Subject: hollow-shaft joint actuator for our robot arms

Hello,

We build light robot arms and need one self-contained rotary joint with a hollow shaft. Everything that drives, holds and controls it belongs in one body, as our links have no room for separate boxes. We need 1,500 a year. It is a premium product: precision comes before price.

The joint holds 17 kg level at half a metre. That is 84 N m continuously, at about 20 rpm, with peaks of 194 N m, and 36 rpm at light load. The supply is 48 V DC, with 750 W for each joint. Play at the output must stay under one minute of arc. The joint must know its output angle at switch-on without moving, and hold 150 N m with the power off. When our stop circuit opens, it must lose drive and hold, even if its software has hung. At rest the output must survive, one at a time, 43.95 kN pulling outward, 19.34 kN across and 710 N m of tilt.

The driven link has sixteen M4 screws, evenly spaced on 68 mm. The carrying link seats 13.5 mm behind the output face, locates on 97 mm and leaves an 80 mm opening. Its nine M4 screws enter from the front on 90 mm, in twelve equal places with every fourth left free. Both links are aluminium and may take heat.

Please stay within 97 mm diameter, 85 mm length including sockets, and 2 kg. A 22 mm cable bundle runs through the middle. Our harness has XT30 power plugs and CAN, and each joint feeds the next. The arms work indoors and dry, and grease mustn't leak out.

A precision turning shop will make and hand-assemble it. There is no budget for casting or moulding tools, and the shop can't cut fine gears or wind motors.

The designer's answer:

**Torque and speed from 48 V**

The joint needs 84 N m continuously, 194 N m in peaks and 36 rpm lightly loaded. A direct motor for 84 N m won't fit in 97 mm, so the first question is the gear.

A planetary gear would have to run round the bore. With a shaft of 35 mm, the sun can't be smaller than about 38, and the link's screws on 68 keep the ring gear within about 62. One stage gives 1 + 62/38 = 2.6, so a ratio near 100 takes five stages, each adding play. A strain wave gear does it in one stage and leaves its middle open. I buy it as a matched set, since the shop can't cut such teeth. The flexspline has 200 teeth and is fixed by its brim. The circular spline has 202 and is the output, so the ratio is 202/2 = 101. The pitch circle is 60: the M4 holes leave 63.8 between them, and the spline's tooth roots at 60.9 leave 1.45 mm of wall.

The motor is a bought frameless one, 76 × 14, with 0.143 N m/A. At a gear efficiency of 0.75, the output gets 0.143 × 101 × 0.75 = 10.8 N m/A. Continuous torque takes 7.8 A against a rated 9.6 A, and the peak takes 17.9 A. A ratio of 50 would need twice the motor torque, hence a stack of about 28 mm. That makes the joint 89 mm long, over the limit. At 36 rpm the rotor turns at 3,636 rpm, or 381 rad/s, and makes 0.143 × 381 × √(2/3) = 44.5 V between its leads. That fits under 48 V, but only at light load.

**Rings inside rings**

The bore decides the diameters. I make it 25 for the 22 mm bundle. Round it come a centre tube of 27.8, turning with the output, a rotor shaft bored 28.6, two 35 × 44 × 5 bearings, the rotor, the stator at 76 and an aluminium housing of 80. The housing widens to 97 only at its flange.

Length is saved by nesting. The rear bearing sits inside the brake's body, whose 47 mm nose reaches into the 48 mm rotor bore. Its back iron, 59 across, lies inside the winding heads.

The shaft is toughened 42CrMo4, with its journals and press seats ground in one holding. The gear pushes the rotor along with roughly 2 × 194/0.06 × 0.07 × tan 20° = 165 N. The front bearing is therefore fixed in a shield by a laser-cut retainer, while the rear one floats on a wave spring. The shield also carries a lip seal that keeps gear grease off the motor, and a second one in the cam keeps it out of the hollow shaft.

**One bearing for pull, push and tilt**

Two rows of angular contact balls would work, but need a second raceway and more length. I choose one crossed roller bearing: 58 rollers of 4 mm on a 75.6 circle, alternately tilted, in rings that are also structure. The outer ring is 100Cr6. The inner ring is 42CrMo4, toughened because its section is thin and full of threads, with only the raceway hardened. The rollers go in through a radial hole, closed by a plug that is ground together with the raceway. I estimate 53 kN along, 21 kN across and 800 N m of tilt at rest.

The carrying link's nine screws pass through outer ring and flexspline brim into the housing, so they clamp the whole fixed side. With 12.9 screws at 6 kN and a friction of 0.15, they hold 9 × 6 × 0.15 = 8.1 kN. Peak torque asks 194/0.045 = 4.3 kN. Until the link is on, seven M2 screws hold these parts together. They enter from behind, as M3 heads in the link's three free places would stand 3 mm proud of its seat. On the output, sixteen screws hold 14.4 kN against 5.7 kN.

**Holding without power**

A brake on the output would need 150/(2 × 0.25 × 0.029) = 10.3 kN of clamping. On the rotor it needs a hundredth of that, so it goes there. Ten springs of 14.3 N squeeze a friction disc between armature and fixed plate, at a mean radius of 29 mm. That gives 2 × 0.4 × 143 × 0.029 = 3.3 N m, and still 2.1 N m if friction falls to 0.25.

The magnet must pull across a gap of only 0.2 mm. I turn pole face and rim in one holding and grind the flat pieces, so the gap comes out right without shims. Body, armature and plate are mild steel. The hub is stainless 303, which keeps the brake's flux away from the encoder ring that it carries.

**Two angles, one board**

The rotor's angle alone can't give the output's position after switch-on, so there are two magnetic encoder rings in one plane. The inner one rides on the centre tube, the outer one on the brake hub. Both are read by chips on the front of one ring-shaped board. Each ring has two tracks that differ by one pole pair, which makes it absolute over a turn.

The motor's rigid plug goes straight into the board. Only the thermistor and brake leads are loose; they come up through a notch and plug in on top. No wire of the joint's own crosses the moving part. Two XT30 and two CAN sockets pass power and signals on. The stop input shuts the gate driver down and cuts the brake coil through hardware, without the processor.

The windings lose about 30 W at 84 N m. That heat leaves through the housing, the brim and the outer ring into the link. Across 20 mm of steel with about 1,700 mm² of section it costs 30 × 0.020/(40 × 0.0017) = 9 K, clamped faces aside. At 20 rpm the gear's friction adds 176 × (1/0.75 − 1) = 59 W. Part of that leaves through the driven link; if all of it went the same way as the motor's, the drop would be 26 K. The transistors give theirs to the rear cap through a silicone pad.

**Making and building it**

At 1,500 a year without casting tools, the round pieces are turned from bar and tube, then drilled and milled. Flat metal pieces are laser-cut. Gear set, motor, ball bearings, seals, encoder rings and friction disc are bought.

The stator is bonded into the housing from the front, and the shield with its bearing is pressed in after it. The rotor enters from behind, then the brake body, springs, armature, hub, disc and plate. The loaded output bearing and flexspline go on the front, followed by circular spline, wave generator, output plate and centre tube. Output encoder, board and cap close the rear. For service the tube is pushed out forwards, and jacking screws lift the brake hub for a new disc.

**Check against the brief**

- Diameter: met, 97 mm. Length: met, 74.9 mm over the power sockets.
- Mass: 1.8 kg estimated, under 2 kg; to be weighed.
- Cable passage: met, 25 mm clear.
- Driven link's pattern: met, sixteen M4 on 68 mm. Carrying link: pattern of nine M4 on 90 mm, 97 mm fit and 13.5 mm seat are met, the 75 mm output clears the 80 mm opening, and no screw head stands on the seat.
- 84 N m: the motor's current is sufficient; the temperature on real links is to be tested. The winding's thermistor lets the drive cut the current if the links don't take the heat. The drive must be set to stop the joint and let the brake fall in first, as the load would otherwise sink; the model has no drive settings yet.
- 194 N m: the motor needs 17.9 A. The gear set is ordered by its 84 N m rating, so its peak is to be tested.
- 36 rpm: possible by the sum above, at light load on a full 48 V. Only 3.5 V is left for the bridge and the gear's friction, so it is to be tested, and a sagging supply costs speed.
- 750 W: peak torque at 20 rpm takes 406/0.75 + 160 W of winding loss, about 700 W. The drive still has to be set to a limit of 700 W, so faster peaks will get less torque.
- Play: to be tested on the bought gear set. With the brake in, the friction disc's 0.15 mm on the hub's flats adds 2 × 0.075/9.5 = 0.016 rad at the rotor, or 0.5 minute at the output. The gear must stay within the rest, or the disc needs a closer fit.
- Angle at switch-on: met by the output encoder.
- Power-off hold: 2.07 × 101 = 209 N m even at the low friction, against 150; to be tested on worn linings.
- Stop with hung software: planned in hardware, to be tested. Its gates and switches aren't on the model's board yet, and must be laid out before release.
- Static loads: the bearing estimate covers all three, but 21 kN against 19.34 kN is thin, so they are to be tested. Across the axis, the driven link's faces grip only 14.4 kN. They slip before the full load, and the screws then bear in their holes. This stays open: the link needs a collar that fits over the steel circular spline's 75 mm. Can the buyer's link have one?
- Grease: seals, O-rings and liquid gasket between the output's faces close the gear space; to be tested. The cap has open windows, which suits dry rooms only.
- Feeding the next joint: at continuous load met for two joints in a row, missed for a longer chain. One joint at 84 N m and 20 rpm draws (176/0.75 + 30)/48 = 5.5 A, so three would overload a 15 A socket. Two peaks of 750 W at once would take 2 × 750/48 = 31 A, over the socket's 30 A for peaks. With each drive limited to 700 W they take 2 × 700/48 = 29 A. Every two joints need their own feed from the supply, behind a slow 15 A fuse; can the buyer's harness carry these extra feeds through the hollow shafts?
- Price: not costed. The brake, made with the joint, and the ground bearing rings are where I spend money to save length.

**Long chains**

The model that follows doesn't have the fused feeds. They hold up only arms that chain more than two joints.

design.py (build123d, millimetres) builds the pieces and their assembly, and ends with product, the parts list, where each made piece names the folder of its shop programs. Its other words: bodies: what moves as one, the first standing still; joins: how the copies of a body hold; joints: a tree, each at 0 in the pose drawn; after: joints that move first; stops: copies that meet at the end of a range; couples: gears, screws, belts and cables; springs: their two ends; cables: drawn only; order: each copy with the way it comes from, and how far; show: about six seconds of the product at work; stands: false if it is held, hung or bolted down; mounted: what a wall, door or bench holds; bends: pressed aside as the other moves; part_of: the larger machine; yearly: how many are made in a year; spec: the ratings, loads, sizes and flows of such a product; turn: leaves its place by turning; drives: what moves each axis; tools: tool points with their payload; unit: two parts of one bought reducer or screw; tolerances: datums, sizes and fits that matter, by piece. Part 1 of 2:

FILE: design.py
"""Hollow-shaft robot joint actuator, 97 mm, 101 to 1, with brake, two encoders and servo drive.

Every round piece has its axis along z, with z = 0 on its front face and +z toward the rear cap.
Angles count anticlockwise as seen from behind. A turned outline is a list of corners
(diameter, z, edge) from front to rear; a positive edge is a chamfer, a negative one a radius.
"""
from math import cos, radians, sin, sqrt, tan

from build123d import *


# ---------------------------------------------------------------- general
OD, BODY_D, OUTPUT_D, BORE = 97, 80, 75, 25
EDGE, LEAD, FINE = 0.3, 0.5, 0.2  # broken edge, lead-in, edge of a slim ring
PLAY, SNUG, TIGHT = 0.04, 0.01, 0.04  # off a pilot; off one that centres gear or rotor (H6/g6, gauged); on a pressed shaft
FIRM, BOND = 0.06, 0.02  # on the rotor's seats for cam and brake hub, which carry torque when hot; room for retaining compound
PILOT_L, REGISTER_L = 1, 2  # a pilot; one that centres the gear
PITCH = {2: 0.4, 2.5: 0.45, 3: 0.5, 4: 0.7}
TAP_DRILL = {2: 1.6, 2.5: 2.05, 3: 2.5, 4: 3.3}
CLEAR = {2: 2.2, 2.5: 2.7, 3: 3.4, 4: 4.2}
MOUTH = 0.3  # a hole's chamfer is so much wider than the hole
SINK_D = 4.6  # countersink for ISO 10642 M2
DOWEL_D, DOWEL_SLIP = 2, 2.1  # a dowel, and the hole that it enters by hand
OUTPUT_TURN = 16


def at_angle(radius, angle, aside=0):
    """A point so far out along an angle, and so far to the left of that line."""
    a = radians(angle)
    return (radius * cos(a) - aside * sin(a), radius * sin(a) + aside * cos(a))


def on_circle(diameter, angles):
    return [at_angle(diameter / 2, a) for a in angles]


def evenly(count, start=0):
    return [start + k * 360 / count for k in range(count)]


# ---------------------------------------------------------------- hole patterns
OUTPUT_PCD, FIXED_PCD, TUBE_PCD, REAR_PCD = 68, 90, 32, 72
OUTPUT_HOLES = on_circle(OUTPUT_PCD, evenly(16))  # M4, for the driven link
NOTCH_ANGLES = evenly(4, 33.75)
PLATE_SCREWS = on_circle(OUTPUT_PCD, NOTCH_ANGLES)
OUTPUT_DOWEL = on_circle(OUTPUT_PCD, [78.75])
TUBE_SCREWS = on_circle(TUBE_PCD, evenly(8))
FREE_ANGLES = evenly(3, 75)  # where the carrying link has no screw
# The carrying link bolts on from the front: its nine M4 screws clamp outer ring, brim and housing. The tie screws only hold the unit together, from behind, so that the link's seat stays clear.
FIXED_HOLES = on_circle(FIXED_PCD, [a for a in evenly(12, 15) if a not in FREE_ANGLES])
TIE_SCREWS = on_circle(FIXED_PCD, evenly(4) + FREE_ANGLES)
FIXED_DOWEL = on_circle(FIXED_PCD, [330])
CAP_ANGLES = [45, 125, 205, 285]
CAP_SCREWS = on_circle(REAR_PCD, CAP_ANGLES)
BOARD_SCREWS = on_circle(REAR_PCD, [80, 165, 345])  # the first takes the push of the power plugs
MAGNET_SCREWS, MAGNET_DOWEL = on_circle(REAR_PCD, [20, 105, 190, 272]), on_circle(REAR_PCD, [315])  # hold and clock the brake body

# ---------------------------------------------------------------- bought bearings and seals: bore, outside, width
ROTOR_BEARING = (35, 44, 5)  # 6707
TUBE_BEARING = (27, 32, 4)  # extra thin series
FLEX_BEARING = (43, 58, 8)
OUTPUT_SEAL = (OUTPUT_D, 84, 4.5)
SHAFT_SEAL, INNER_SEAL = (40, 47, 4), (30, 37, 4)  # outside and inside the cam
WAVE_SPRING = (41.4, ROTOR_BEARING[1], 1)  # coiled to order; at its working height
O_RING_D, O_RING_CORD = 83, 1  # mean diameter
O_GROOVE, O_GROOVE_DEPTH = (O_RING_D - 1.35, O_RING_D + 1.35), 0.78

# ---------------------------------------------------------------- output plate
PLATE_T, FLANGE_D, FLANGE_T = 3.5, 37, 1.8
NOTCH_W, NOTCH_DEPTH, NOTCH_FLARE = 6.6, 1.9, 2
GEAR_BORE = 61.6  # pilot in the circular spline
PLATE_HUB_D, PLATE_BORE, PLATE_L = 36, 28, 9.8
FLANGE_SINK_D, FLANGE_THREAD, PLATE_DOWEL_DEPTH = 3.8, 4, 2.2
SLEEVE_AT, SLEEVE_L, SLEEVE_TAPER, SLEEVE_TIP_D = 7.5, 7.5, 2, 28.5  # hard track of the inner seal
PLATE_OUT = [(OUTPUT_D, 0, LEAD), (OUTPUT_D, PLATE_T, FINE), (GEAR_BORE - PLAY, PLATE_T), (GEAR_BORE - PLAY, PLATE_T + PILOT_L, EDGE),
             (PLATE_HUB_D, PLATE_T + PILOT_L), (PLATE_HUB_D, PLATE_L, EDGE)]
PLATE_IN = [(FLANGE_D, 0, FINE), (FLANGE_D, FLANGE_T), (PLATE_BORE, FLANGE_T, EDGE), (PLATE_BORE, SLEEVE_AT),
            (INNER_SEAL[0] - TIGHT, SLEEVE_AT), (INNER_SEAL[0] - TIGHT, PLATE_L, FINE)]
SLEEVE_OUT = [(INNER_SEAL[0], 0, EDGE), (INNER_SEAL[0], SLEEVE_L - SLEEVE_TAPER), (SLEEVE_TIP_D, SLEEVE_L)]
SLEEVE_IN = [(PLATE_BORE, 0, FINE), (PLATE_BORE, SLEEVE_L)]

# ---------------------------------------------------------------- strain wave gear
FLEX_TEETH, RING_TEETH, WAVE = 200, 202, 0.3  # the cam stands WAVE out and WAVE in
RATIO = RING_TEETH / (RING_TEETH - FLEX_TEETH)
GEAR_AT, TOOTH_W, TOOTH_H, TOOTH_FOOT, TOOTH_TIP = 5, 8, 0.5, 0.62, 0.2
FLEX_ROOT_D, FLEX_WALL, DIAPHRAGM_T = 59.1, 0.35, 0.4
RING_TIP_D, RING_ROOT_D = 59.86, 60.9
SPLINE_W, SPLINE_PILOT_D = 8.5, 73
BRIM_T, BRIM_PILOT_D, BRIM_RECESS, DIAPHRAGM_D = 2.5, 80, 1.6, 78  # a spigot in front and a recess behind, of one diameter
CAM_L, CAM_SHOULDER_D, CAM_SHOULDER_T, CAM_TAPER = 17, 45.5, 1.5, 3
CAM_WEB_AT, CAM_WEB_T, CAM_WEB_BORE, NOSE_D = 9.3, 1, 31.5, 34  # a puller grips behind the web

# ---------------------------------------------------------------- crossed roller bearing
RING_AT, RING_W = 13.5, 17.5
BRIM_AT = RING_AT + RING_W
RACE_AT, RACE_D, ROLLER_D, ROLLER_L, ROLLERS = 24.8, 75.6, 4, 3.85, 58
PRELOAD = 0.004  # each pair of rings gets the grade of roller that is so much larger than its track
RACE_HALF, RACE_GAP = (ROLLER_D - PRELOAD) / sqrt(2), 0.3  # half the diagonal of the rollers' track; the rings stand so far off its middle
RELIEF_W = 0.9  # run-out for the grinding wheel at the root of each vee
SEAL_SUNK = 0.3
OUTER_BORE = RACE_D + 2 * RACE_GAP
INNER_AT, INNER_W, INNER_LIP = 12.1, 18.4, REGISTER_L - 0.1
RING_THREAD, TIE_THREAD, RING_DOWEL_DEPTH, INNER_DOWEL_DEPTH = 6, 7, 4.2, 3.6
PLUG_D, PLUG_ANGLE, PLUG_FROM, PLUG_PIN_R, PLUG_PIN_L = 6.5, 168.75, 30.9, 32.7, 10
PLUG_PIN, PLUG_PIN_AT = [at_angle(PLUG_PIN_R, PLUG_ANGLE)], RACE_AT - PLUG_PIN_L / 2  # centred on the plug
PLUG_PIN_DEPTH = INNER_AT + INNER_W - PLUG_PIN_AT + 0.2
PLUG_RELIEF_W, PLUG_RELIEF_FROM = 1.2, RACE_D / 2 - RACE_HALF - 0.15


def vee(z, way):
    """Corners of a 90 degree raceway about z; way is 1 in the outer ring and -1 in the inner."""
    mouth, root = RACE_HALF - RACE_GAP, RELIEF_W / 2
    half = [(RACE_GAP, mouth), (RACE_HALF - root, root), (RACE_HALF, root)]
    return [(RACE_D + 2 * way * r, z - dz) for r, dz in half] + [(RACE_D + 2 * way * r, z + dz) for r, dz in half[::-1]]


OUTER_VEE, INNER_VEE = vee(RACE_AT - RING_AT, 1), vee(RACE_AT - INNER_AT, -1)
SEAL_SEAT = SEAL_SUNK + OUTPUT_SEAL[2]
OUTER_OUT = [(OD, 0, LEAD), (OD, RING_W, EDGE)]
OUTER_IN = [(OUTPUT_SEAL[1], 0, EDGE), (OUTPUT_SEAL[1], SEAL_SEAT, -0.3), (OUTER_BORE, SEAL_SEAT, EDGE), *OUTER_VEE,
            (OUTER_BORE, RING_W - REGISTER_L), (BRIM_PILOT_D, RING_W - REGISTER_L), (BRIM_PILOT_D, RING_W, EDGE)]
INNER_OUT = [(OUTPUT_D, 0, EDGE), *INNER_VEE, (OUTPUT_D, INNER_W, EDGE)]
INNER_IN = [(SPLINE_PILOT_D, 0, EDGE), (SPLINE_PILOT_D, INNER_LIP), (GEAR_BORE, INNER_LIP, FINE), (GEAR_BORE, INNER_W, FINE)]

# ---------------------------------------------------------------- motor and housing
HOUSING_AT, HOUSING_FLANGE_T, HOUSING_L = BRIM_AT + BRIM_T, 10, 22.5  # the housing's z = 0 is the face on the brim
STATOR_D, STATOR_BORE, STACK_L, STATOR_AT, END_TURNS = 76, 58, 14, 36, 2.5
SLOTS, POLES, AIR_GAP, MAGNET_T, ROTOR_BORE = 18, 16, 0.5, 2, 48
STATOR_SEAT_D = STATOR_D + 0.1  # a glue line thick enough for the housing's growth when hot
SHIELD_D, SHIELD_SEAT, SHIELD_TIGHT = BRIM_PILOT_D - SNUG, 2.3, 0.06  # the front shield is pressed in so deep, and the brim centres on the rest of it
STATOR_STOP_D, LIP_BORE, LIP_T = 74.4, 68, 3
STATOR_END, LIP_FROM = STATOR_AT + STACK_L - HOUSING_AT, HOUSING_L - LIP_T
TIE_BORE_D, TIE_BORE_DEPTH, LINK_MOUTH = 4.1, 2.5, 4.4
PHASE_ANGLE, LEAD_ANGLE, LEAD_R, PHASE_PITCH = 145, 255, 35.3, 3.5  # where the motor's plug stands and the small leads run
LIP_NOTCHES, LIP_NOTCH_TO, NOTCH_R = [(PHASE_ANGLE, 11), (LEAD_ANGLE, 6)], 37.1, 1.7  # (angle, width)
HOUSING_OUT = [(OD, 0, EDGE), (OD, HOUSING_FLANGE_T, EDGE), (BODY_D, HOUSING_FLANGE_T, -0.5), (BODY_D, HOUSING_L, FINE)]
HOUSING_IN = [(SHIELD_D - SHIELD_TIGHT, 0, EDGE), (SHIELD_D - SHIELD_TIGHT, SHIELD_SEAT), (STATOR_SEAT_D, SHIELD_SEAT, LEAD), (STATOR_SEAT_D, STATOR_END),
              (STATOR_STOP_D, STATOR_END), (STATOR_STOP_D, LIP_FROM), (LIP_BORE, LIP_FROM, FINE), (LIP_BORE, HOUSING_L, LEAD)]

# ---------------------------------------------------------------- front shield: parts the greased gear from the motor, and holds the fixed bearing
SHIELD_AT, FRONT_BEARING_AT = 15.3, GEAR_AT + CAM_L
SHIELD_L, SHIELD_RIM_T, SHIELD_WEB_T = HOUSING_AT + SHIELD_SEAT - SHIELD_AT, SHIELD_SEAT + BRIM_RECESS - 0.1, 1
SHIELD_BOSS_D, SHIELD_POCKET, SHIELD_RIM_BORE = 55.4, 53.2, 73
OUTER_SHOULDER, INNER_SHOULDER = 41.6, 37.4  # each bears on one ring of a rotor bearing
SHIELD_WEB_AT, SHAFT_SEAL_SEAT, SEAT_FROM = SHIELD_L - SHIELD_RIM_T, SEAL_SUNK + SHAFT_SEAL[2], FRONT_BEARING_AT - SHIELD_AT
SEAT_TO = SEAT_FROM + ROTOR_BEARING[2]
RETAINER_D, RETAINER_T, RETAINER_SCREWS, RETAINER_THREAD = SHIELD_POCKET - 0.2, 1.2, on_circle(48.2, evenly(4, 45)), 4.5
SHIELD_OUT = [(SHIELD_BOSS_D, 0, LEAD), (SHIELD_BOSS_D, SHIELD_WEB_AT, -1), (SHIELD_D, SHIELD_WEB_AT, EDGE), (SHIELD_D, SHIELD_L, EDGE)]
SHIELD_IN = [(SHAFT_SEAL[1], 0, EDGE), (SHAFT_SEAL[1], SHAFT_SEAL_SEAT), (OUTER_SHOULDER, SHAFT_SEAL_SEAT), (OUTER_SHOULDER, SEAT_FROM),
             (ROTOR_BEARING[1], SEAT_FROM), (ROTOR_BEARING[1], SEAT_TO, EDGE), (SHIELD_POCKET, SEAT_TO), (SHIELD_POCKET, SHIELD_WEB_AT + SHIELD_WEB_T, EDGE),
             (SHIELD_RIM_BORE, SHIELD_WEB_AT + SHIELD_WEB_T, -0.5), (SHIELD_RIM_BORE, SHIELD_L, FINE)]

# ---------------------------------------------------------------- brake; its body is also the motor's rear shield and carries the board
REAR_BEARING_AT, RIM_T, RIM_BORE, SKIRT_BORE = 43.6, 3.4, 65.2, 77  # the body's z = 0 is level with the bearing's front
RIM_END = HOUSING_AT + HOUSING_L + RIM_T
BRAKE_L, BRAKE_D, BRAKE_BORE, BRAKE_NOSE_D = RIM_END - REAR_BEARING_AT, SKIRT_BORE - 2 * PLAY, 35.4, 47
BACK_IRON_D, BACK_IRON_FROM, BRAKE_PILOT_FROM = 59, 6.9, 9.5
REAR_SEAT_D, REAR_SEAT_L = ROTOR_BEARING[1] + SNUG, ROTOR_BEARING[2] + WAVE_SPRING[2]  # the bearing floats here, on its spring
# Pole face and rim are cut in one holding and armature and disc are ground, so the gap comes out at 0.17 to 0.23.
# On 24 V and at 100 C the magnet pulls 255 N across it against 143 N of springs, and still 178 N when it has worn to 0.3.
ARMATURE_T, DISC_T, BRAKE_PLATE_T, BRAKE_GAP = 1.9, 1.4, 1.4, 0.2
DISC_AT, ARMATURE_AT, POLE_AT = RIM_END - DISC_T, RIM_END - DISC_T - ARMATURE_T, BRAKE_L - DISC_T - ARMATURE_T - BRAKE_GAP
POLE_D, POLE_H, COIL_BORE, COIL_D, COIL_DEPTH, COIL_SLOT_W, COIL_SLOT_DEPTH = 58.8, 0.5, 41.2, 49.2, 3.6, 3.2, 1.5
# Ten springs of 14.3 N hold 3.3 N m at the lining's friction of 0.4, and the rated 2 N m at 0.25.
BRAKE_SPRINGS = on_circle(54, evenly(10, LEAD_ANGLE + 18))
SPRING_D, SPRING_WIRE, SPRING_COILS, SPRING_FREE, POCKET_D, POCKET_DEPTH = 3, 0.5, 4, 5.6, 3.2, 4
SPRING_L = POCKET_DEPTH + BRAKE_GAP
DISC_D, DISC_PLAY = 64, 0.15
TAB_ANGLES, TAB_W, TAB_TO, TAB_SLOT_TO = evenly(3, 95), 4, 34.2, 36.5  # the armature's tabs slide in slots of the rim
TAB_SLOT_W = TAB_W + DISC_PLAY
BRAKE_NOTCHES = [(PHASE_ANGLE, 13, 33.5), (LEAD_ANGLE, 6, 32)]  # angle, width, radius of its floor
BRAKE_ANGLES = evenly(6, 55)
BRAKE_SCREWS, BRAKE_PLATE_D, BRAKE_PLATE_BORE, EAR_W, EAR_TO = on_circle(71, BRAKE_ANGLES), 65, 53.2, 6, 38.3
BRAKE_BODY_OUT = [(BRAKE_NOSE_D, 0, EDGE), (BRAKE_NOSE_D, BACK_IRON_FROM), (BACK_IRON_D, BACK_IRON_FROM, EDGE), (BACK_IRON_D, BRAKE_PILOT_FROM),
                  (LIP_BORE - SNUG, BRAKE_PILOT_FROM, EDGE), (LIP_BORE - SNUG, BRAKE_L - RIM_T), (BRAKE_D, BRAKE_L - RIM_T, FINE), (BRAKE_D, BRAKE_L, EDGE)]
BRAKE_BODY_IN = [(REAR_SEAT_D, 0, LEAD), (REAR_SEAT_D, REAR_SEAT_L), (BRAKE_BORE, REAR_SEAT_L, FINE), (BRAKE_BORE, POLE_AT, FINE),
                 (RIM_BORE, POLE_AT), (RIM_BORE, BRAKE_L, EDGE)]

# ---------------------------------------------------------------- rotor shaft
SHAFT_AT, SHAFT_L, SHAFT_BORE, NOSE_L = 16.5, 39.5, 28.6, 5.7
COLLAR_D, COLLAR_T, ROTOR_SEAT_L, SPIGOT_D, SPIGOT_L = 50.5, 1.5, 7, 32, 6
JOURNAL_TO, ROTOR_FROM, JOURNAL_FROM = FRONT_BEARING_AT + ROTOR_BEARING[2] - SHAFT_AT, STATOR_AT - SHAFT_AT, REAR_BEARING_AT - SHAFT_AT
SPIGOT_FROM = SHAFT_L - SPIGOT_L
SHAFT_OUT = [(NOSE_D + FIRM, 0, LEAD), (NOSE_D + FIRM, NOSE_L), (ROTOR_BEARING[0], NOSE_L + LEAD), (ROTOR_BEARING[0], JOURNAL_TO), (INNER_SHOULDER, JOURNAL_TO),
             (INNER_SHOULDER, ROTOR_FROM - COLLAR_T, -1), (COLLAR_D, ROTOR_FROM - COLLAR_T, FINE), (COLLAR_D, ROTOR_FROM, FINE), (ROTOR_BORE - PLAY, ROTOR_FROM),
             (ROTOR_BORE - PLAY, ROTOR_FROM + ROTOR_SEAT_L, LEAD), (INNER_SHOULDER, ROTOR_FROM + ROTOR_SEAT_L), (INNER_SHOULDER, JOURNAL_FROM),
             (ROTOR_BEARING[0], JOURNAL_FROM), (ROTOR_BEARING[0], SPIGOT_FROM, EDGE), (SPIGOT_D + FIRM, SPIGOT_FROM), (SPIGOT_D + FIRM, SHAFT_L, LEAD)]
SHAFT_IN = [(SHAFT_BORE, 0, EDGE), (SHAFT_BORE, SHAFT_L, FINE)]

# ---------------------------------------------------------------- encoders, and the brake hub that carries the motor's ring
STANDOFF_L, STANDOFF_AF, STANDOFF_STUD, STANDOFF_THREAD, STANDOFF_MOUTH = 5, 4, 3, 3.5, 2.5
BOARD_AT, BOARD_T, BOARD_D, BOARD_BORE = RIM_END + STANDOFF_L, 2, 76, 27.8
# Each ring has two tracks of fine poles on a steel back, one with a pair fewer, which together give the absolute angle.
# Such a field dies away within a pole's width, so the rings stand 3 apart; the sensors read differences, and ignore the brake's even field.
MOTOR_RING, OUTPUT_RING = (47, 50.5, 64.5), (29.6, 30, 44)  # bore of the back; inside and outside of the tracks
RING_BACK_T, RING_T, SENSOR_T, SENSOR_GAP = 0.9, 1.5, 0.9, 0.4
MOTOR_SENSOR, OUTPUT_SENSOR = (45, 28.75, 5), (315, 18.4, 7)  # angle, out, size
RINGS_AT = BOARD_AT - SENSOR_T - SENSOR_GAP - RING_T
HUB_AT, HUB_STUB_D, HUB_D, HUB_FLATS, HUB_RECESS, HUB_WEB_T = SHAFT_AT + SPIGOT_FROM, 34.6, 52.4, 48.8, 45.2, 1.4
HUB_WEB_AT, HUB_SEAT = DISC_AT + 0.3 - HUB_AT, RINGS_AT - HUB_AT
HUB_L, PULLING_THREADS = HUB_SEAT + PILOT_L, on_circle(40, evenly(3))
HUB_OUT = [(HUB_STUB_D, 0, FINE), (HUB_STUB_D, HUB_WEB_AT), (HUB_D, HUB_WEB_AT), (HUB_D, HUB_SEAT, EDGE), (MOTOR_RING[0] - PLAY, HUB_SEAT), (MOTOR_RING[0] - PLAY, HUB_L, EDGE)]
HUB_IN = [(SPIGOT_D, 0, EDGE), (SPIGOT_D, HUB_WEB_AT + HUB_WEB_T, FINE), (HUB_RECESS, HUB_WEB_AT + HUB_WEB_T), (HUB_RECESS, HUB_L, FINE)]
COLLET_D, COLLET_BORE, COLLET_T, COLLET_L = 36, 27.2, 1.4, 2.6  # a light press: for service, the tube is pushed forward out of it
COLLET_AT = RINGS_AT - COLLET_T
COLLET_OUT = [(COLLET_D, 0, FINE), (COLLET_D, COLLET_T), (OUTPUT_RING[0] - PLAY, COLLET_T), (OUTPUT_RING[0] - PLAY, COLLET_L, EDGE)]
COLLET_IN = [(COLLET_BORE, 0, 0.1), (COLLET_BORE, COLLET_L, FINE)]

# ---------------------------------------------------------------- rear cap and centre tube
LENGTH = 70.5
SEAM = 0.1  # stays open, so that the cap always lands on its lugs
CAP_AT = HOUSING_AT + HOUSING_L + SEAM
CAP_L, CAP_WALL, BOSS_D, BOSS_H, BOSS_BORE = LENGTH - CAP_AT, 1.4, 34.6, 1, 30.6
CAP_FLOOR, LUG_FROM, LUG_D, LUG_FILLET = CAP_L - CAP_WALL, BOARD_AT + BOARD_T - CAP_AT, 5.8, 2.1
CAP_HUB_D, CAP_SEAT, CAP_SEAT_D = 36, CAP_L + 0.4, TUBE_BEARING[1] + BOND
CAP_BORE_D, CAP_BORE_DEPTH = 4.2, 2.2  # for the screws' heads
CAP_HUB_FROM = CAP_SEAT - TUBE_BEARING[2]
POWER_ANGLE, CAN_ANGLE, LINK_ANGLE, SERVICE_ANGLE = 80, 56, 24, 4
WINDOWS = [[(POWER_ANGLE, 24.5, 0, 12, 12.2), (CAN_ANGLE, 22.8, -1.8, 8.6, 11.6)],  # rectangles: angle, out, aside, length, width
           [(LINK_ANGLE, 24.2, 0, 8, 5.4), (SERVICE_ANGLE, 23.8, 1.8, 6, 8.4)],
           [(SERVICE_ANGLE, 22.4, -15.2, 6.8, 5.6)]]
WINDOW_R = 1.25
LAMP_HOLES, LAMP_HOLE = [at_angle(25, 307), at_angle(29.5, 244)], 1.7
CAP_OUT = [(BODY_D, 0, FINE), (BODY_D, CAP_L, EDGE), (BOSS_D, CAP_L, -0.7), (BOSS_D, CAP_L + BOSS_H, FINE)]
CAP_IN = [(SKIRT_BORE, 0, EDGE), (SKIRT_BORE, LUG_FROM), (CAP_HUB_D + 2, LUG_FROM), (CAP_HUB_D + 2, CAP_HUB_FROM), (CAP_SEAT_D, CAP_HUB_FROM, EDGE),
          (CAP_SEAT_D, CAP_SEAT), (BOSS_BORE, CAP_SEAT), (BOSS_BORE, CAP_L + BOSS_H, FINE)]
TUBE_D, TUBE_L = 27.8, CAP_AT + CAP_SEAT
TUBE_SEAT_D = TUBE_BEARING[0] - PLAY  # the bearing slides off with the cap
TUBE_OUT = [(FLANGE_D - PLAY, 0, FINE), (FLANGE_D - PLAY, FLANGE_T, EDGE), (TUBE_D, FLANGE_T), (TUBE_D, COLLET_AT), (COLLET_BORE + TIGHT, COLLET_AT),
            (COLLET_BORE + TIGHT, COLLET_AT + COLLET_L), (TUBE_SEAT_D, COLLET_AT + COLLET_L + LEAD), (TUBE_SEAT_D, TUBE_L, FINE)]
TUBE_IN = [(BORE, 0, EDGE), (BORE, TUBE_L, FINE)]

# ---------------------------------------------------------------- parts on the board: angle, out, aside
XT30_L, XT30_W, XT30_H, XT30_PITCH, XT30_HOLE = 10.2, 5.2, 8.5, 5, 1.8  # Amass XT30
XT30_TAIL = 0.3  # the tails are cut before placing to stand so far out, 1 clear of the rings; sockets with tails are soldered after the reflow oven, on a preheated board
POWER_SOCKETS = [(POWER_ANGLE, 24.6, -3.1), (POWER_ANGLE, 24.6, 3.1)]
CAN_SOCKETS = [(CAN_ANGLE, 23, -5.5), (CAN_ANGLE, 23, -1.2)]
LINK_SOCKET, BATTERY_SOCKET, SERVICE_SOCKET = (LINK_ANGLE, 24.2, 0), (SERVICE_ANGLE, 23.8, 0.6), (SERVICE_ANGLE, 22.4, -15.2)
SH_W, SH_H = 2.9, 4.25  # JST SH, 1 mm pitch
LEAD_SOCKET, LEAD_PITCH, LEAD_SOCKET_R, LEAD_SPREAD = (4.2, 4.5, 1.55), 1.2, 34.6, 13  # Molex Pico-EZmate, two poles, either side of the notch
LEAD_SOCKETS = [(LEAD_ANGLE - LEAD_SPREAD, 180), (LEAD_ANGLE + LEAD_SPREAD, 0)]  # angle, and the turn that faces it to the notch: brake, thermistor
BOARD_NOTCH_W, BOARD_NOTCH_FROM = 6, 34.2
PHASE_PLUG, PHASE_SOCKET, PHASE_PIN, PHASE_HOLE = (10.4, 3, 10.7), (12, 4.6, 4.5), 1.4, 1.6  # a slim pair made to order
LEG_ANGLES, LEG_RADII = [115, 145, 175], [23, 30.3]  # half bridges; high and low side
FET = (6, 5, 1)
PAD_ANGLES, PAD_BORE, PAD_D, PAD_T = [107, 130, 160, 183], 40, 65.6, 2  # squeezed to 1.7
PAD_CORNERS = on_circle(PAD_D, PAD_ANGLES) + on_circle(PAD_BORE, PAD_ANGLES[::-1])


# ================================================================ modelling aids
def section(outside, inside):
    """Half section of a turned piece."""
    corners = [*outside, *inside[::-1]]
    with BuildSketch(Plane.XZ) as sketch:
        with BuildLine():
            Polyline([(d / 2, z) for d, z, *_ in corners], close=True)
        make_face()
        for d, z, edge in [c for c in corners if len(c) == 3]:
            corner = sketch.vertices().sort_by_distance((d / 2, z, 0))[0]
            chamfer(corner, edge) if edge > 0 else fillet(corner, -edge)
    return sketch.sketch


def ring_section(bore, outside, width, edge=FINE, z=0):
    return section([(outside, z, edge), (outside, z + width, edge)], [(bore, z, edge), (bore, z + width, edge)])


def from_front(points, z):
    return Locations(*[Location((x, y, z), (180, 0, 0)) for x, y in points])


def from_rear(points, z):
    return Locations(*[(x, y, z) for x, y in points])


def drilled(d, depth, mouth=None):
    """A hole with a chamfered mouth at each current location."""
    CounterSinkHole(d / 2, (mouth or d + MOUTH) / 2, depth, 90)


def drill_depth(size, depth):
    return depth + 2 * PITCH[size]


def pointed(d, depth):
    """The hole that a 118 degree drill leaves."""
    Hole(d / 2, depth)
    with Locations(Location((0, 0, -depth), (180, 0, 0))):
        Cone(d / 2, 0, d / 2 / tan(radians(59)), align=ON_BASE, mode=Mode.SUBTRACT)


def tapped_blind(size, depth):
    drilled(size, depth)
    pointed(TAP_DRILL[size], drill_depth(size, depth))


def dowel_hole(depth):
    drilled(DOWEL_D, depth)
    pointed(DOWEL_D - 0.1, depth + 0.5)


def face_groove(bore, outside, z0, z1):
    revolve(section([(outside, z0), (outside, z1)], [(bore, z0), (bore, z1)]), Axis.Z, mode=Mode.SUBTRACT)


def oval_arcs(diameter, wave=WAVE):
    """The wave's oval as four arcs: (centre, radius, angle of the arc's middle)."""
    shift = 2 * wave / (2 - sqrt(2))
    return [(at_angle(shift * way, a), diameter / 2 + way * (wave - shift), a) for a, way in zip(evenly(4), (1, -1, 1, -1))]


def oval(diameter, z=0, wave=WAVE):
    with BuildSketch(Plane.XY.offset(z)) as sketch:
        with BuildLine():
            for centre, radius, middle in oval_arcs(diameter, wave):
                CenterArc(centre, radius, middle - 45, 90)
        make_face()
    return sketch.sketch


def round_oval(diameter, count):
    """Evenly spaced places on the oval, each with x pointing outward."""
    places, arcs = [], oval_arcs(diameter)
    for k in range(count):
        run = k / count * 90 * sum(r for _, r, _ in arcs) + 45 * arcs[0][1]
        for (x, y), radius, middle in arcs + arcs:
            if run < 90 * radius:
                break
            run -= 90 * radius
        angle = middle - 45 + run / radius
        places.append(Pos(x, y) * Rot(0, 0, angle) * Pos(radius, 0))
    return places


def polar(angle, out, aside=0, z=0):
    return Rot(0, 0, angle) * Pos(out, aside, z)


def notch_outline():
    """What is left of the plate's face round the four screw notches."""
    with BuildSketch() as face:
        Circle(OUTPUT_D / 2)
        with Locations(*[polar(a, OUTPUT_PCD / 2 + 5) for a in NOTCH_ANGLES]):
            SlotCenterToCenter(10, NOTCH_W, mode=Mode.SUBTRACT)
        fillet([v for v in face.vertices() if Vector(v).length > OUTPUT_D / 2 - 0.01 and abs(v.Y) > 1], NOTCH_FLARE)
    return face.sketch


def notches(places, r0, r1, z):
    """Round-cornered notches (angle, width) between two radii."""
    with BuildSketch(Plane.XY.offset(z)) as sketch:
        for angle, width in places:
            with Locations(polar(angle, (r0 + r1) / 2)):
                RectangleRounded(r1 - r0, width, NOTCH_R)
    return sketch.sketch


def hub_outline(play=0, z=0):
    """The brake hub's six flats."""
    with BuildSketch(Plane.XY.offset(z)) as sketch:
        RegularPolygon((HUB_FLATS + play) / 2, 6, major_radius=False)
        Circle(HUB_D / 2 + play, mode=Mode.INTERSECT)
    return sketch.sketch


def cap_pocket():
    """The room for the board's parts, between the screw lugs and round the bearing hub."""
    with BuildSketch(Plane.XY.offset(LUG_FROM)) as sketch:
        Circle(SKIRT_BORE / 2)
        with Locations(*[polar(a, REAR_PCD / 2 + 5) for a in CAP_ANGLES]):
            SlotCenterToCenter(10, LUG_D, mode=Mode.SUBTRACT)
        fillet([v for v in sketch.vertices() if Vector(v).length > SKIRT_BORE / 2 - 0.01 and abs(v.Y) > 1], LUG_FILLET)
        Circle(CAP_HUB_D / 2, mode=Mode.SUBTRACT)
    return sketch.sketch


def window(rectangles):
    with BuildSketch(Plane.XY.offset(CAP_FLOOR)) as sketch:
        for angle, out, aside, length, width in rectangles:
            with Locations(polar(angle, out, aside)):
                RectangleRounded(length, width, WINDOW_R)
    return sketch.sketch


ON_BASE, UNDER_TOP = (Align.CENTER, Align.CENTER, Align.MIN), (Align.CENTER, Align.CENTER, Align.MAX)


# ================================================================ made pieces
def make_output_plate():
    with BuildPart() as plate:
        revolve(section(PLATE_OUT, PLATE_IN), Axis.Z)
        with BuildSketch():
            Circle(OUTPUT_D / 2 + 1)
            add(notch_outline(), mode=Mode.SUBTRACT)
        extrude(amount=NOTCH_DEPTH, mode=Mode.SUBTRACT)
        with from_front(OUTPUT_HOLES, 0):
            drilled(CLEAR[4], PLATE_T)
        with from_front(PLATE_SCREWS, NOTCH_DEPTH):
            Hole(CLEAR[2.5] / 2, PLATE_T)
        with from_front(TUBE_SCREWS, FLANGE_T):
            tapped_blind(2, FLANGE_THREAD)
        with from_rear(OUTPUT_DOWEL, PLATE_T):  # flat-bottomed, with play for the dowel
            drilled(DOWEL_SLIP, PLATE_DOWEL_DEPTH)
    return plate.part


def make_seal_sleeve():
    with BuildPart() as sleeve:
        revolve(section(SLEEVE_OUT, SLEEVE_IN), Axis.Z)
    return sleeve.part


def make_centre_tube():
    with BuildPart() as tube:
        revolve(section(TUBE_OUT, TUBE_IN), Axis.Z)
        with from_front(TUBE_SCREWS, 0):
            drilled(CLEAR[2], FLANGE_T, FLANGE_SINK_D)
    return tube.part


def make_outer_ring():
    with BuildPart() as ring:
        revolve(section(OUTER_OUT, OUTER_IN), Axis.Z)
        face_groove(*O_GROOVE, RING_W - O_GROOVE_DEPTH, RING_W)
        with from_front(FIXED_HOLES, 0):
            drilled(CLEAR[4], RING_W)
        with from_rear(FIXED_HOLES, RING_W):
            drilled(CLEAR[4], RING_W)
        with from_rear(TIE_SCREWS, RING_W):
            tapped_blind(2, TIE_THREAD)
        with from_rear(FIXED_DOWEL, RING_W):  # with play for the dowel
            drilled(DOWEL_SLIP, RING_DOWEL_DEPTH)
            pointed(DOWEL_SLIP, RING_DOWEL_DEPTH)
    return ring.part


def make_inner_ring():
    with BuildPart() as ring:
        revolve(section(INNER_OUT, INNER_IN), Axis.Z)
        with from_front(OUTPUT_HOLES, INNER_LIP):
            tapped_blind(4, RING_THREAD)
        with from_front(PLATE_SCREWS, INNER_LIP):
            tapped_blind(2.5, RING_THREAD)
        with from_front(OUTPUT_DOWEL, INNER_LIP):
            dowel_hole(INNER_DOWEL_DEPTH)
        with Locations(polar(PLUG_ANGLE, OUTPUT_D / 2, z=RACE_AT - INNER_AT) * Rot(0, 90, 0)):  # the rollers go in here
            Hole(PLUG_D / 2, (OUTPUT_D - GEAR_BORE) / 2 + 1)
        with from_rear(PLUG_PIN, INNER_W):  # drilled through, so that the pin can be driven out after grinding
            drilled(DOWEL_D, PLUG_PIN_DEPTH)
            Hole((DOWEL_D - 0.1) / 2, INNER_W)
    return ring.part


def make_filling_plug():
    """Drawn about the bearing's axis, since its tip is ground flush as a part of the inner raceway; z = 0 is the middle of the rollers."""
    with BuildPart() as plug:
        with BuildSketch(Plane.YZ.offset(PLUG_FROM)):
            Circle((PLUG_D - SNUG) / 2)
        extrude(amount=OUTPUT_D / 2 - PLUG_FROM + 1)
        chamfer(plug.edges().sort_by(Axis.X)[0], EDGE)
        revolve(section([(OUTPUT_D, -PLUG_D), *vee(0, -1), (OUTPUT_D, PLUG_D)], [(PLUG_FROM, -PLUG_D), (PLUG_FROM, PLUG_D)]).rotate(Axis.Z, -45), Axis.Z, 90, mode=Mode.INTERSECT)
        with Locations((PLUG_RELIEF_FROM + PLUG_D / 2, 0, 0)):
            Box(PLUG_D, PLUG_D, PLUG_RELIEF_W, mode=Mode.SUBTRACT)
        with Locations((PLUG_PIN_R, 0, 0)):
            Hole(DOWEL_D / 2)
    return plug.part


def make_rotor_shaft():
    with BuildPart() as shaft:
        revolve(section(SHAFT_OUT, SHAFT_IN), Axis.Z)
    return shaft.part


def make_motor_housing():
    with BuildPart() as housing:
        revolve(section(HOUSING_OUT, HOUSING_IN), Axis.Z)
        face_groove(*O_GROOVE, 0, O_GROOVE_DEPTH)
        with from_rear(FIXED_HOLES, HOUSING_FLANGE_T):
            drilled(4, HOUSING_FLANGE_T, LINK_MOUTH)
        with from_rear(TIE_SCREWS, HOUSING_FLANGE_T):
            CounterBoreHole(CLEAR[2] / 2, TIE_BORE_D / 2, TIE_BORE_DEPTH, HOUSING_FLANGE_T)
        with from_front(FIXED_DOWEL, 0):
            dowel_hole(RING_DOWEL_DEPTH)
        with from_rear(MAGNET_SCREWS + MAGNET_DOWEL, HOUSING_L):
            drilled(2, LIP_T)
        extrude(notches(LIP_NOTCHES, LIP_BORE / 2 - 4, LIP_NOTCH_TO, LIP_FROM), LIP_T, mode=Mode.SUBTRACT)
    return housing.part


def make_front_shield():
    with BuildPart() as shield:
        revolve(section(SHIELD_OUT, SHIELD_IN), Axis.Z)
        with from_rear(RETAINER_SCREWS, SEAT_TO):
            tapped_blind(2, RETAINER_THREAD)
    return shield.part


def make_bearing_retainer():
    with BuildPart() as retainer:
        with BuildSketch():
            Circle(RETAINER_D / 2)
            Circle(OUTER_SHOULDER / 2, mode=Mode.SUBTRACT)
            with Locations(*RETAINER_SCREWS):
                Circle(CLEAR[2] / 2, mode=Mode.SUBTRACT)
        extrude(amount=RETAINER_T)
    return retainer.part


def make_brake_body():
    with BuildPart() as body:
        revolve(section(BRAKE_BODY_OUT, BRAKE_BODY_IN), Axis.Z)
        face_groove(COIL_BORE, COIL_D, POLE_AT - COIL_DEPTH, POLE_AT)
        face_groove(POLE_D, RIM_BORE, POLE_AT - POLE_H, POLE_AT)  # a narrow outer pole pulls harder
        with from_rear(BRAKE_SPRINGS, POLE_AT):
            drilled(POCKET_D, POCKET_DEPTH)
        for holes, d, mouth in ((CAP_SCREWS + BOARD_SCREWS, 2, STANDOFF_MOUTH), (BRAKE_SCREWS, 2, None), (MAGNET_SCREWS, CLEAR[2], None), (MAGNET_DOWEL, DOWEL_SLIP, None)):
            with from_rear(holes, BRAKE_L):
                drilled(d, RIM_T, mouth)
        extrude(notches([(a, TAB_SLOT_W) for a in TAB_ANGLES], POLE_D / 2, TAB_SLOT_TO, POLE_AT - POLE_H), RIM_T + 1, mode=Mode.SUBTRACT)
        for angle, width, floor in BRAKE_NOTCHES:
            extrude(notches([(angle, width)], floor, BODY_D / 2 + 5, 0), BRAKE_L, mode=Mode.SUBTRACT)
        with Locations(polar(LEAD_ANGLE, (COIL_BORE + COIL_D) / 4, z=POLE_AT - COIL_SLOT_DEPTH)):  # the coil's leads leave here
            Box(BODY_D / 4, COIL_SLOT_W, RIM_T, align=(Align.MIN, Align.CENTER, Align.MIN), mode=Mode.SUBTRACT)
    return body.part


def make_armature():
    with BuildPart() as armature:
        with BuildSketch():
            Circle(DISC_D / 2)
            with Locations(*[polar(a, TAB_TO - TAB_W / 2) for a in TAB_ANGLES]):
                RectangleRounded(TAB_W, TAB_W, EDGE)
            Circle(BRAKE_BORE / 2, mode=Mode.SUBTRACT)
        extrude(amount=ARMATURE_T)
    return armature.part


def make_brake_plate():
    with BuildPart() as plate:
        with BuildSketch():
            Circle(BRAKE_PLATE_D / 2)
            with Locations(*[polar(a, EAR_TO - 5) for a in BRAKE_ANGLES]):
                SlotOverall(10, EAR_W)
            Circle(BRAKE_PLATE_BORE / 2, mode=Mode.SUBTRACT)
        extrude(amount=BRAKE_PLATE_T)
        with from_rear(BRAKE_SCREWS, BRAKE_PLATE_T):
            drilled(CLEAR[2], BRAKE_PLATE_T, SINK_D)
    return plate.part


def make_brake_spring():
    with BuildPart() as spring:
        Cylinder(SPRING_D / 2, SPRING_L, align=ON_BASE)
        Hole(SPRING_D / 2 - SPRING_WIRE)
    return spring.part


def make_brake_hub():
    with BuildPart() as hub:
        revolve(section(HUB_OUT, HUB_IN), Axis.Z)
        with BuildSketch():
            RegularPolygon(HUB_FLATS / 2, 6, major_radius=False)
        extrude(amount=HUB_L, mode=Mode.INTERSECT)
        with from_rear(PULLING_THREADS, HUB_WEB_AT + HUB_WEB_T):  # jacking screws take it off for a new disc
            drilled(2, HUB_WEB_T)
    return hub.part


def make_output_encoder_carrier():
    with BuildPart() as collet:
        revolve(section(COLLET_OUT, COLLET_IN), Axis.Z)
    return collet.part


def make_drive_board():
    with BuildPart() as board:
        with BuildSketch():
            Circle(BOARD_D / 2)
            Circle(BOARD_BORE / 2, mode=Mode.SUBTRACT)
            add(notches([(LEAD_ANGLE, BOARD_NOTCH_W)], BOARD_NOTCH_FROM, BODY_D / 2 + 5, 0), mode=Mode.SUBTRACT)
            with Locations(*CAP_SCREWS, *BOARD_SCREWS):
                Circle(CLEAR[2] / 2, mode=Mode.SUBTRACT)
            with Locations(*[polar(*socket) for socket in POWER_SOCKETS]), GridLocations(XT30_PITCH, 0, 2, 1):
                Circle(XT30_HOLE / 2, mode=Mode.SUBTRACT)
            with Locations(polar(PHASE_ANGLE, LEAD_R)), GridLocations(0, PHASE_PITCH, 1, 3):
                Circle(PHASE_HOLE / 2, mode=Mode.SUBTRACT)
        extrude(amount=BOARD_T)
    return board.part


def make_thermal_pad():
    with BuildPart() as pad:
        with BuildSketch():
            Polygon(*PAD_CORNERS, align=None)
        extrude(amount=PAD_T)
    return pad.part


def make_rear_cap():
    with BuildPart() as cap:
        revolve(section(CAP_OUT, CAP_IN), Axis.Z)
        extrude(cap_pocket(), CAP_FLOOR - LUG_FROM, mode=Mode.SUBTRACT)
        for rectangles in WINDOWS:
            extrude(window(rectangles), CAP_WALL, mode=Mode.SUBTRACT)
        with from_rear(CAP_SCREWS, CAP_L):
            CounterBoreHole(CLEAR[2] / 2, CAP_BORE_D / 2, CAP_BORE_DEPTH, CAP_L - LUG_FROM)
        with from_rear(LAMP_HOLES, CAP_L):
            Hole(LAMP_HOLE / 2, CAP_WALL)
    return cap.part


# ================================================================ bought: strain wave gear set
def make_flexspline():
    """z = 0 is the toothed mouth; drawn as the cam holds it, oval at the teeth and round at the diaphragm."""
    bore, brim = FLEX_BEARING[1] + 0.02, BRIM_AT - GEAR_AT
    outside, neck, sheet, spigot, back = bore + 2 * FLEX_WALL, brim - 1.5, brim + 0.2, brim - REGISTER_L + 0.2, brim + BRIM_T
    flank = [(0, -TOOTH_FOOT / 2), (TOOTH_H, -TOOTH_TIP / 2), (TOOTH_H, TOOTH_TIP / 2), (0, TOOTH_FOOT / 2)]
    with BuildPart() as hat:
        with BuildSketch():
            Polygon(*[tuple((tooth * Pos(*p)).position)[:2] for tooth in round_oval(FLEX_ROOT_D, FLEX_TEETH) for p in flank], align=None)
        extrude(amount=TOOTH_W)
        loft([oval(outside, TOOTH_W), oval(outside, neck, 0)], ruled=True)
        loft([oval(bore), oval(bore, TOOTH_W), oval(bore, neck, 0)], ruled=True, mode=Mode.SUBTRACT)
        revolve(section([(outside, neck), (outside, sheet, -1), (DIAPHRAGM_D, sheet), (DIAPHRAGM_D, spigot), (BRIM_PILOT_D - SNUG, spigot, EDGE),
                         (BRIM_PILOT_D - SNUG, brim), (OD, brim, EDGE), (OD, back, EDGE)],
                        [(bore, neck), (bore, sheet + DIAPHRAGM_T, -1.35), (DIAPHRAGM_D, sheet + DIAPHRAGM_T), (DIAPHRAGM_D, back - BRIM_RECESS),
                         (BRIM_PILOT_D, back - BRIM_RECESS), (BRIM_PILOT_D, back, FINE)]), Axis.Z)
        for holes, d in ((FIXED_HOLES, CLEAR[4]), (TIE_SCREWS, CLEAR[2]), (FIXED_DOWEL, DOWEL_SLIP)):
            with from_front(holes, brim):
                Hole(d / 2, BRIM_T)
    return hat.part


def make_circular_spline():
    end, teeth_from = SPLINE_W + REGISTER_L, GEAR_AT - PLATE_T
    gap = [(RING_TIP_D / 2, -TOOTH_FOOT / 2), (RING_ROOT_D / 2, -TOOTH_TIP / 2), (RING_ROOT_D / 2, TOOTH_TIP / 2), (RING_TIP_D / 2, TOOTH_FOOT / 2)]
    with BuildPart() as ring:
        revolve(section([(OUTPUT_D, 0, FINE), (OUTPUT_D, SPLINE_W, EDGE), (SPLINE_PILOT_D - SNUG, SPLINE_W), (SPLINE_PILOT_D - SNUG, end, EDGE)],
                        [(GEAR_BORE, 0, FINE), (GEAR_BORE, teeth_from), (FLEX_BEARING[1], teeth_from), (FLEX_BEARING[1], end)]), Axis.Z)
        with BuildSketch():
            Polygon(*[at_angle(r, a, aside) for a in evenly(RING_TEETH, -OUTPUT_TURN) for r, aside in gap], align=None)
        extrude(amount=end, mode=Mode.SUBTRACT)
        for holes, d in ((OUTPUT_HOLES, CLEAR[4]), (PLATE_SCREWS, CLEAR[2.5]), (OUTPUT_DOWEL, DOWEL_SLIP)):
            with from_front(holes, 0):
                Hole(d / 2, end)
    return ring.part


def make_cam():
    """The gear's maker hardens it, grinds oval, seats and seal track, and fits and secures the flexible bearing; the oval is drawn as four arcs"""
    bore, _, width = FLEX_BEARING
    shoulder, web = width + CAM_SHOULDER_T, CAM_WEB_AT + CAM_WEB_T
    with BuildPart() as cam:
        revolve(section([(CAM_SHOULDER_D, 0), (CAM_SHOULDER_D, shoulder, FINE), (SHAFT_SEAL[0], shoulder, -0.5), (SHAFT_SEAL[0], CAM_L - CAM_TAPER), (INNER_SHOULDER, CAM_L)],
                        [(INNER_SEAL[1], 0, LEAD), (INNER_SEAL[1], CAM_WEB_AT), (CAM_WEB_BORE, CAM_WEB_AT), (CAM_WEB_BORE, web), (NOSE_D, web), (NOSE_D, CAM_L, EDGE)]), Axis.Z)
        with BuildPart(mode=Mode.INTERSECT):
            loft([oval(bore - 2 * EDGE), oval(bore, EDGE), oval(bore, width)], ruled=True)
            with Locations((0, 0, width)):
                Cylinder(CAM_SHOULDER_D, CAM_L, align=ON_BASE)
    return cam.part


FLEX_BALL, FLEX_BALLS, FLEX_RACE = 5, 23, 1.8
FLEX_PITCH_D = (FLEX_BEARING[0] + FLEX_BEARING[1]) / 2


def flexible_race(bore, outside):
    """A thin bearing ring with its ball groove, bent to the oval."""
    width = FLEX_BEARING[2]
    with BuildPart() as race:
        for (x, y), radius, middle in oval_arcs(FLEX_PITCH_D):
            with BuildSketch(Plane((x, y, width / 2), at_angle(1, middle - 45), at_angle(1, middle - 135))):
                with Locations((radius + (bore + outside) / 4 - FLEX_PITCH_D / 2, 0)):
                    RectangleRounded((outside - bore) / 2, width, EDGE)
                with Locations((radius, 0)):
                    Circle(FLEX_BALL / 2 + 0.02, mode=Mode.SUBTRACT)
            revolve(axis=Axis((x, y, 0), (0, 0, 1)), revolution_arc=90)
    return race.part


def make_flexible_inner_race():
    return flexible_race(FLEX_BEARING[0], FLEX_BEARING[0] + 2 * FLEX_RACE)


def make_flexible_outer_race():
    return flexible_race(FLEX_BEARING[1] - 2 * FLEX_RACE, FLEX_BEARING[1])


def make_flexible_balls():
    with BuildPart() as balls:
        extrude(oval(FLEX_PITCH_D + 2, FLEX_BEARING[2] / 2 + 1), 2.4)  # cage
        extrude(oval(FLEX_PITCH_D - 2, FLEX_BEARING[2] / 2 + 1), 2.4, mode=Mode.SUBTRACT)
        with Locations(*[Pos(0, 0, FLEX_BEARING[2] / 2) * place for place in round_oval(FLEX_PITCH_D, FLEX_BALLS)]):
            Sphere(FLEX_BALL / 2)
    return balls.part


# ================================================================ bought: frameless motor
TOOTH_BODY, SHOE_T, YOKE_T, SLOT_MOUTH, COIL_T = 4.4, 1, 2.4, 1.6, 2.9
COIL_FROM, COIL_TO = STATOR_BORE / 2 + SHOE_T + 0.1, 35.2
TERMINAL_AT = STATOR_AT + STACK_L + END_TURNS
THERMISTOR = (2.4, 2, 3)  # glued on an end turn

def make_stator_stack():
    with BuildPart() as stack:
        with BuildSketch():
            Circle(STATOR_D / 2)
            Circle(STATOR_D / 2 - YOKE_T, mode=Mode.SUBTRACT)
            Circle(STATOR_BORE / 2 + SHOE_T)
            with PolarLocations((STATOR_BORE + STATOR_D) / 4 - 1, SLOTS):
                Rectangle((STATOR_D - STATOR_BORE) / 2 - 1, TOOTH_BODY)
            Circle(STATOR_BORE / 2, mode=Mode.SUBTRACT)
            with PolarLocations(STATOR_BORE / 2, SLOTS, 180 / SLOTS):
                Rectangle(4 * SHOE_T, SLOT_MOUTH, mode=Mode.SUBTRACT)
        extrude(amount=STACK_L)
        chamfer(stack.edges().filter_by(GeomType.CIRCLE).filter_by(lambda e: e.radius > STATOR_D / 2 - 1), EDGE)
    return stack.part


def make_stator_windings():
    with BuildPart() as coil:
        with BuildSketch(Plane.YZ.offset(COIL_FROM)):
            with Locations((0, STACK_L / 2)):
                RectangleRounded(TOOTH_BODY + 2 * COIL_T, STACK_L + 2 * END_TURNS, END_TURNS)
                Rectangle(TOOTH_BODY, STACK_L, mode=Mode.SUBTRACT)
        extrude(amount=COIL_TO - COIL_FROM)
    with BuildPart() as windings:
        with PolarLocations(0, SLOTS):
            add(coil.part)
        revolve(ring_section(2 * COIL_TO - 2, 2 * COIL_TO + 0.8, 1.4, z=STACK_L + 0.3), Axis.Z)  # ring that links the coils
        with Locations(*[polar(PHASE_ANGLE, LEAD_R, k * PHASE_PITCH, STACK_L + 0.5) for k in (-1, 0, 1)]):
            Box(2.4, 2, END_TURNS - 0.5, align=ON_BASE)  # phase terminals
    return windings.part


def make_phase_plug():
    """A rigid block on the winding's terminals, with three sprung contact tubes; the housing's notch holds it in line with the board's socket."""
    length, width, height = PHASE_PLUG
    with BuildPart() as block:
        with BuildSketch():
            RectangleRounded(length, width, 1.4)
        extrude(amount=height)
        chamfer(block.edges().group_by(Axis.Z)[-1], EDGE)
        with Locations((0, 0, height)), GridLocations(PHASE_PITCH, 0, 3, 1):
            drilled(PHASE_PIN, 4, PHASE_PIN + 2 * EDGE)
    return block.part


def make_rotor_yoke():
    with BuildPart() as yoke:
        revolve(ring_section(ROTOR_BORE, STATOR_BORE - 2 * (AIR_GAP + MAGNET_T), STACK_L, EDGE), Axis.Z)
    return yoke.part


def make_rotor_magnets():
    with BuildPart() as magnets:
        with BuildSketch():
            Circle(STATOR_BORE / 2 - AIR_GAP)
            with PolarLocations(STATOR_BORE / 2, POLES):
                Rectangle(2 * (AIR_GAP + MAGNET_T) - 0.6, 1.2, mode=Mode.SUBTRACT)
            Circle(STATOR_BORE / 2 - AIR_GAP - MAGNET_T, mode=Mode.SUBTRACT)
        extrude(amount=STACK_L)
    return magnets.part


# ================================================================ bought: bearings, seals, magnets
def bearing_ring(size, outer):
    """A ring of a slim ball bearing; the outer one carries the two seals."""
    bore, outside, width = size
    pitch, depth = (bore + outside) / 2, (outside - bore) / 2
    with BuildPart() as ring:
        revolve(ring_section(*((pitch + 0.4 * depth, outside) if outer else (bore, pitch - 0.4 * depth)), width), Axis.Z)
        with Locations((0, 0, width / 2)):
            Torus(pitch / 2, 0.28 * depth + 0.02, mode=Mode.SUBTRACT)
        for z in (0.2, width - 0.5) if outer else ():
            revolve(ring_section(pitch - 0.4 * depth + 0.2, pitch + 0.6 * depth, 0.3, 0.05, z), Axis.Z)
    return ring.part


def bearing_balls(size):
    bore, outside, width = size
    pitch, depth = (bore + outside) / 2, (outside - bore) / 2
    with BuildPart() as balls:
        revolve(ring_section(pitch - 0.2 * depth, pitch + 0.2 * depth, 0.4, 0.05, width / 2 + 0.1), Axis.Z)  # cage
        with Locations((0, 0, width / 2)), PolarLocations(pitch / 2, 20):
            Sphere(0.28 * depth)
    return balls.part


def make_roller():
    with BuildPart() as roller:
        Cylinder(ROLLER_D / 2, ROLLER_L)
        chamfer(roller.edges().filter_by(GeomType.CIRCLE), FINE)
    return roller.part


def lip_seal(size):
    """Closed face at z = 0; the lip is drawn a little into its shaft."""
    bore, outside, width = size
    with BuildPart() as seal:
        revolve(section([(outside, 0, FINE), (outside, width, EDGE), (outside - 2, width), (outside - 2, 1.2), (bore + 3, 1.2), (bore + 2, width - 0.6)],
                        [(bore + 1.5, 0, FINE), (bore + 1.2, width / 3), (bore - 0.1, width - 1.2), (bore + 0.6, width - 0.6)]), Axis.Z)
        face_groove(bore + 3.5, outside - 2, 0, 0.25)
    return seal.part


def make_wave_spring():
    bore, outside, height = WAVE_SPRING
    strip = 0.35
    with BuildPart() as spring:
        with BuildSketch(Plane.XZ):
            with BuildLine():
                wave = [(x, (height - strip) * (k % 2)) for k, x in enumerate(outside * f for f in (-0.55, -0.4, -0.15, 0.15, 0.4, 0.55))]
                Polyline(*wave, *[(x, z + strip) for x, z in wave[::-1]], close=True)
            make_face()
        extrude(amount=outside, both=True)
        revolve(section([(outside, -1), (outside, height + 1)], [(bore, -1), (bore, height + 1)]), Axis.Z, mode=Mode.INTERSECT)
    return spring.part


def make_o_ring():
    with BuildPart() as ring:
        Torus(O_RING_D / 2, O_RING_CORD / 2)
    return ring.part


def encoder_ring(size):
    bore, tracks_from, outside = size
    with BuildPart() as ring:
        revolve(section([(outside, 0, FINE), (outside, RING_T)], [(bore, 0, FINE), (bore, RING_BACK_T), (tracks_from, RING_BACK_T), (tracks_from, RING_T)]), Axis.Z)
    return ring.part


def make_brake_coil():
    with BuildPart() as coil:
        revolve(ring_section(COIL_BORE + 0.2, COIL_D - 0.2, COIL_DEPTH - 0.3), Axis.Z)
    return coil.part


def make_friction_disc():
    with BuildPart() as disc:
        Cylinder(DISC_D / 2, DISC_T, align=ON_BASE)
        loft([hub_outline(DISC_PLAY + 2 * EDGE), hub_outline(DISC_PLAY, EDGE), hub_outline(DISC_PLAY, DISC_T)], ruled=True, mode=Mode.SUBTRACT)
    return disc.part


# ================================================================ bought: fasteners; z = 0 bears on the work, the shank points to -z
def screw(size, length, head_d, head_h, key, sunk=False):
    """key: across the flats of the hexagon socket, or 0 for a cross recess. A countersunk head ends at z = 0."""
    top, tip = 0 if sunk else head_h, [(size, -length, 0.6 * PITCH[size])]
    head = [(size, -head_h), (head_d, (head_d - size) / 2 - head_h)] if sunk else [(size, 0), (head_d, 0), (head_d, top, 0.08 * size)]
    with BuildPart() as part:
        revolve(section(tip + head, [(0, -length), (0, top)]), Axis.Z)
        if key:
            with BuildSketch(Plane.XY.offset(top)):
                RegularPolygon(key / 2, 6, major_radius=False)
            extrude(amount=-0.45 * size, mode=Mode.SUBTRACT)
        for plane in () if key else (Plane.XZ, Plane.YZ):
            with BuildSketch(plane):
                Polygon((-0.55 * size, top), (-0.15 * size, top - 0.5 * size), (0.15 * size, top - 0.5 * size), (0.55 * size, top), align=None)
            extrude(amount=0.12 * size, both=True, mode=Mode.SUBTRACT)
    return part.part


def dowel(length):
    with BuildPart() as pin:
        Cylinder(DOWEL_D / 2, length, align=ON_BASE)
        chamfer(pin.edges().filter_by(GeomType.CIRCLE), FINE)
    return pin.part


def make_standoff():
    with BuildPart() as standoff:
        with BuildSketch():
            RegularPolygon(STANDOFF_AF / 2, 6, major_radius=False, rotation=30)
        extrude(amount=STANDOFF_L)
        Cylinder(1, STANDOFF_STUD, align=UNDER_TOP)
        chamfer(standoff.edges().sort_by(Axis.Z)[0], FINE)
        with Locations((0, 0, STANDOFF_L)):
            Hole(1, STANDOFF_THREAD)
    return standoff.part


# ================================================================ bought: parts on the board; z = 0 lies on it
def make_power_socket():
    with BuildPart() as shell:
        with BuildSketch() as outline:
            Rectangle(XT30_L, XT30_W)
            fillet(outline.vertices().group_by(Axis.X)[0], 2.2)  # the round end keys the plug
            fillet(outline.vertices().group_by(Axis.X)[-1], 0.6)
        extrude(amount=XT30_H)
        with BuildSketch(Plane.XY.offset(XT30_H)):
            offset(outline.sketch, -0.55)
        extrude(amount=-6.5, mode=Mode.SUBTRACT)
        with GridLocations(XT30_PITCH, 0, 2, 1):
            Hole(1)
    return shell.part


def make_power_pins():
    with BuildPart() as pins:
        with GridLocations(XT30_PITCH, 0, 2, 1):
            Cylinder(1, XT30_H - 1, align=ON_BASE)
            Cylinder(XT30_HOLE / 2 - 0.1, BOARD_T + XT30_TAIL, align=UNDER_TOP)
        fillet(pins.edges().group_by(Axis.Z)[-1], 0.6)
    return pins.part
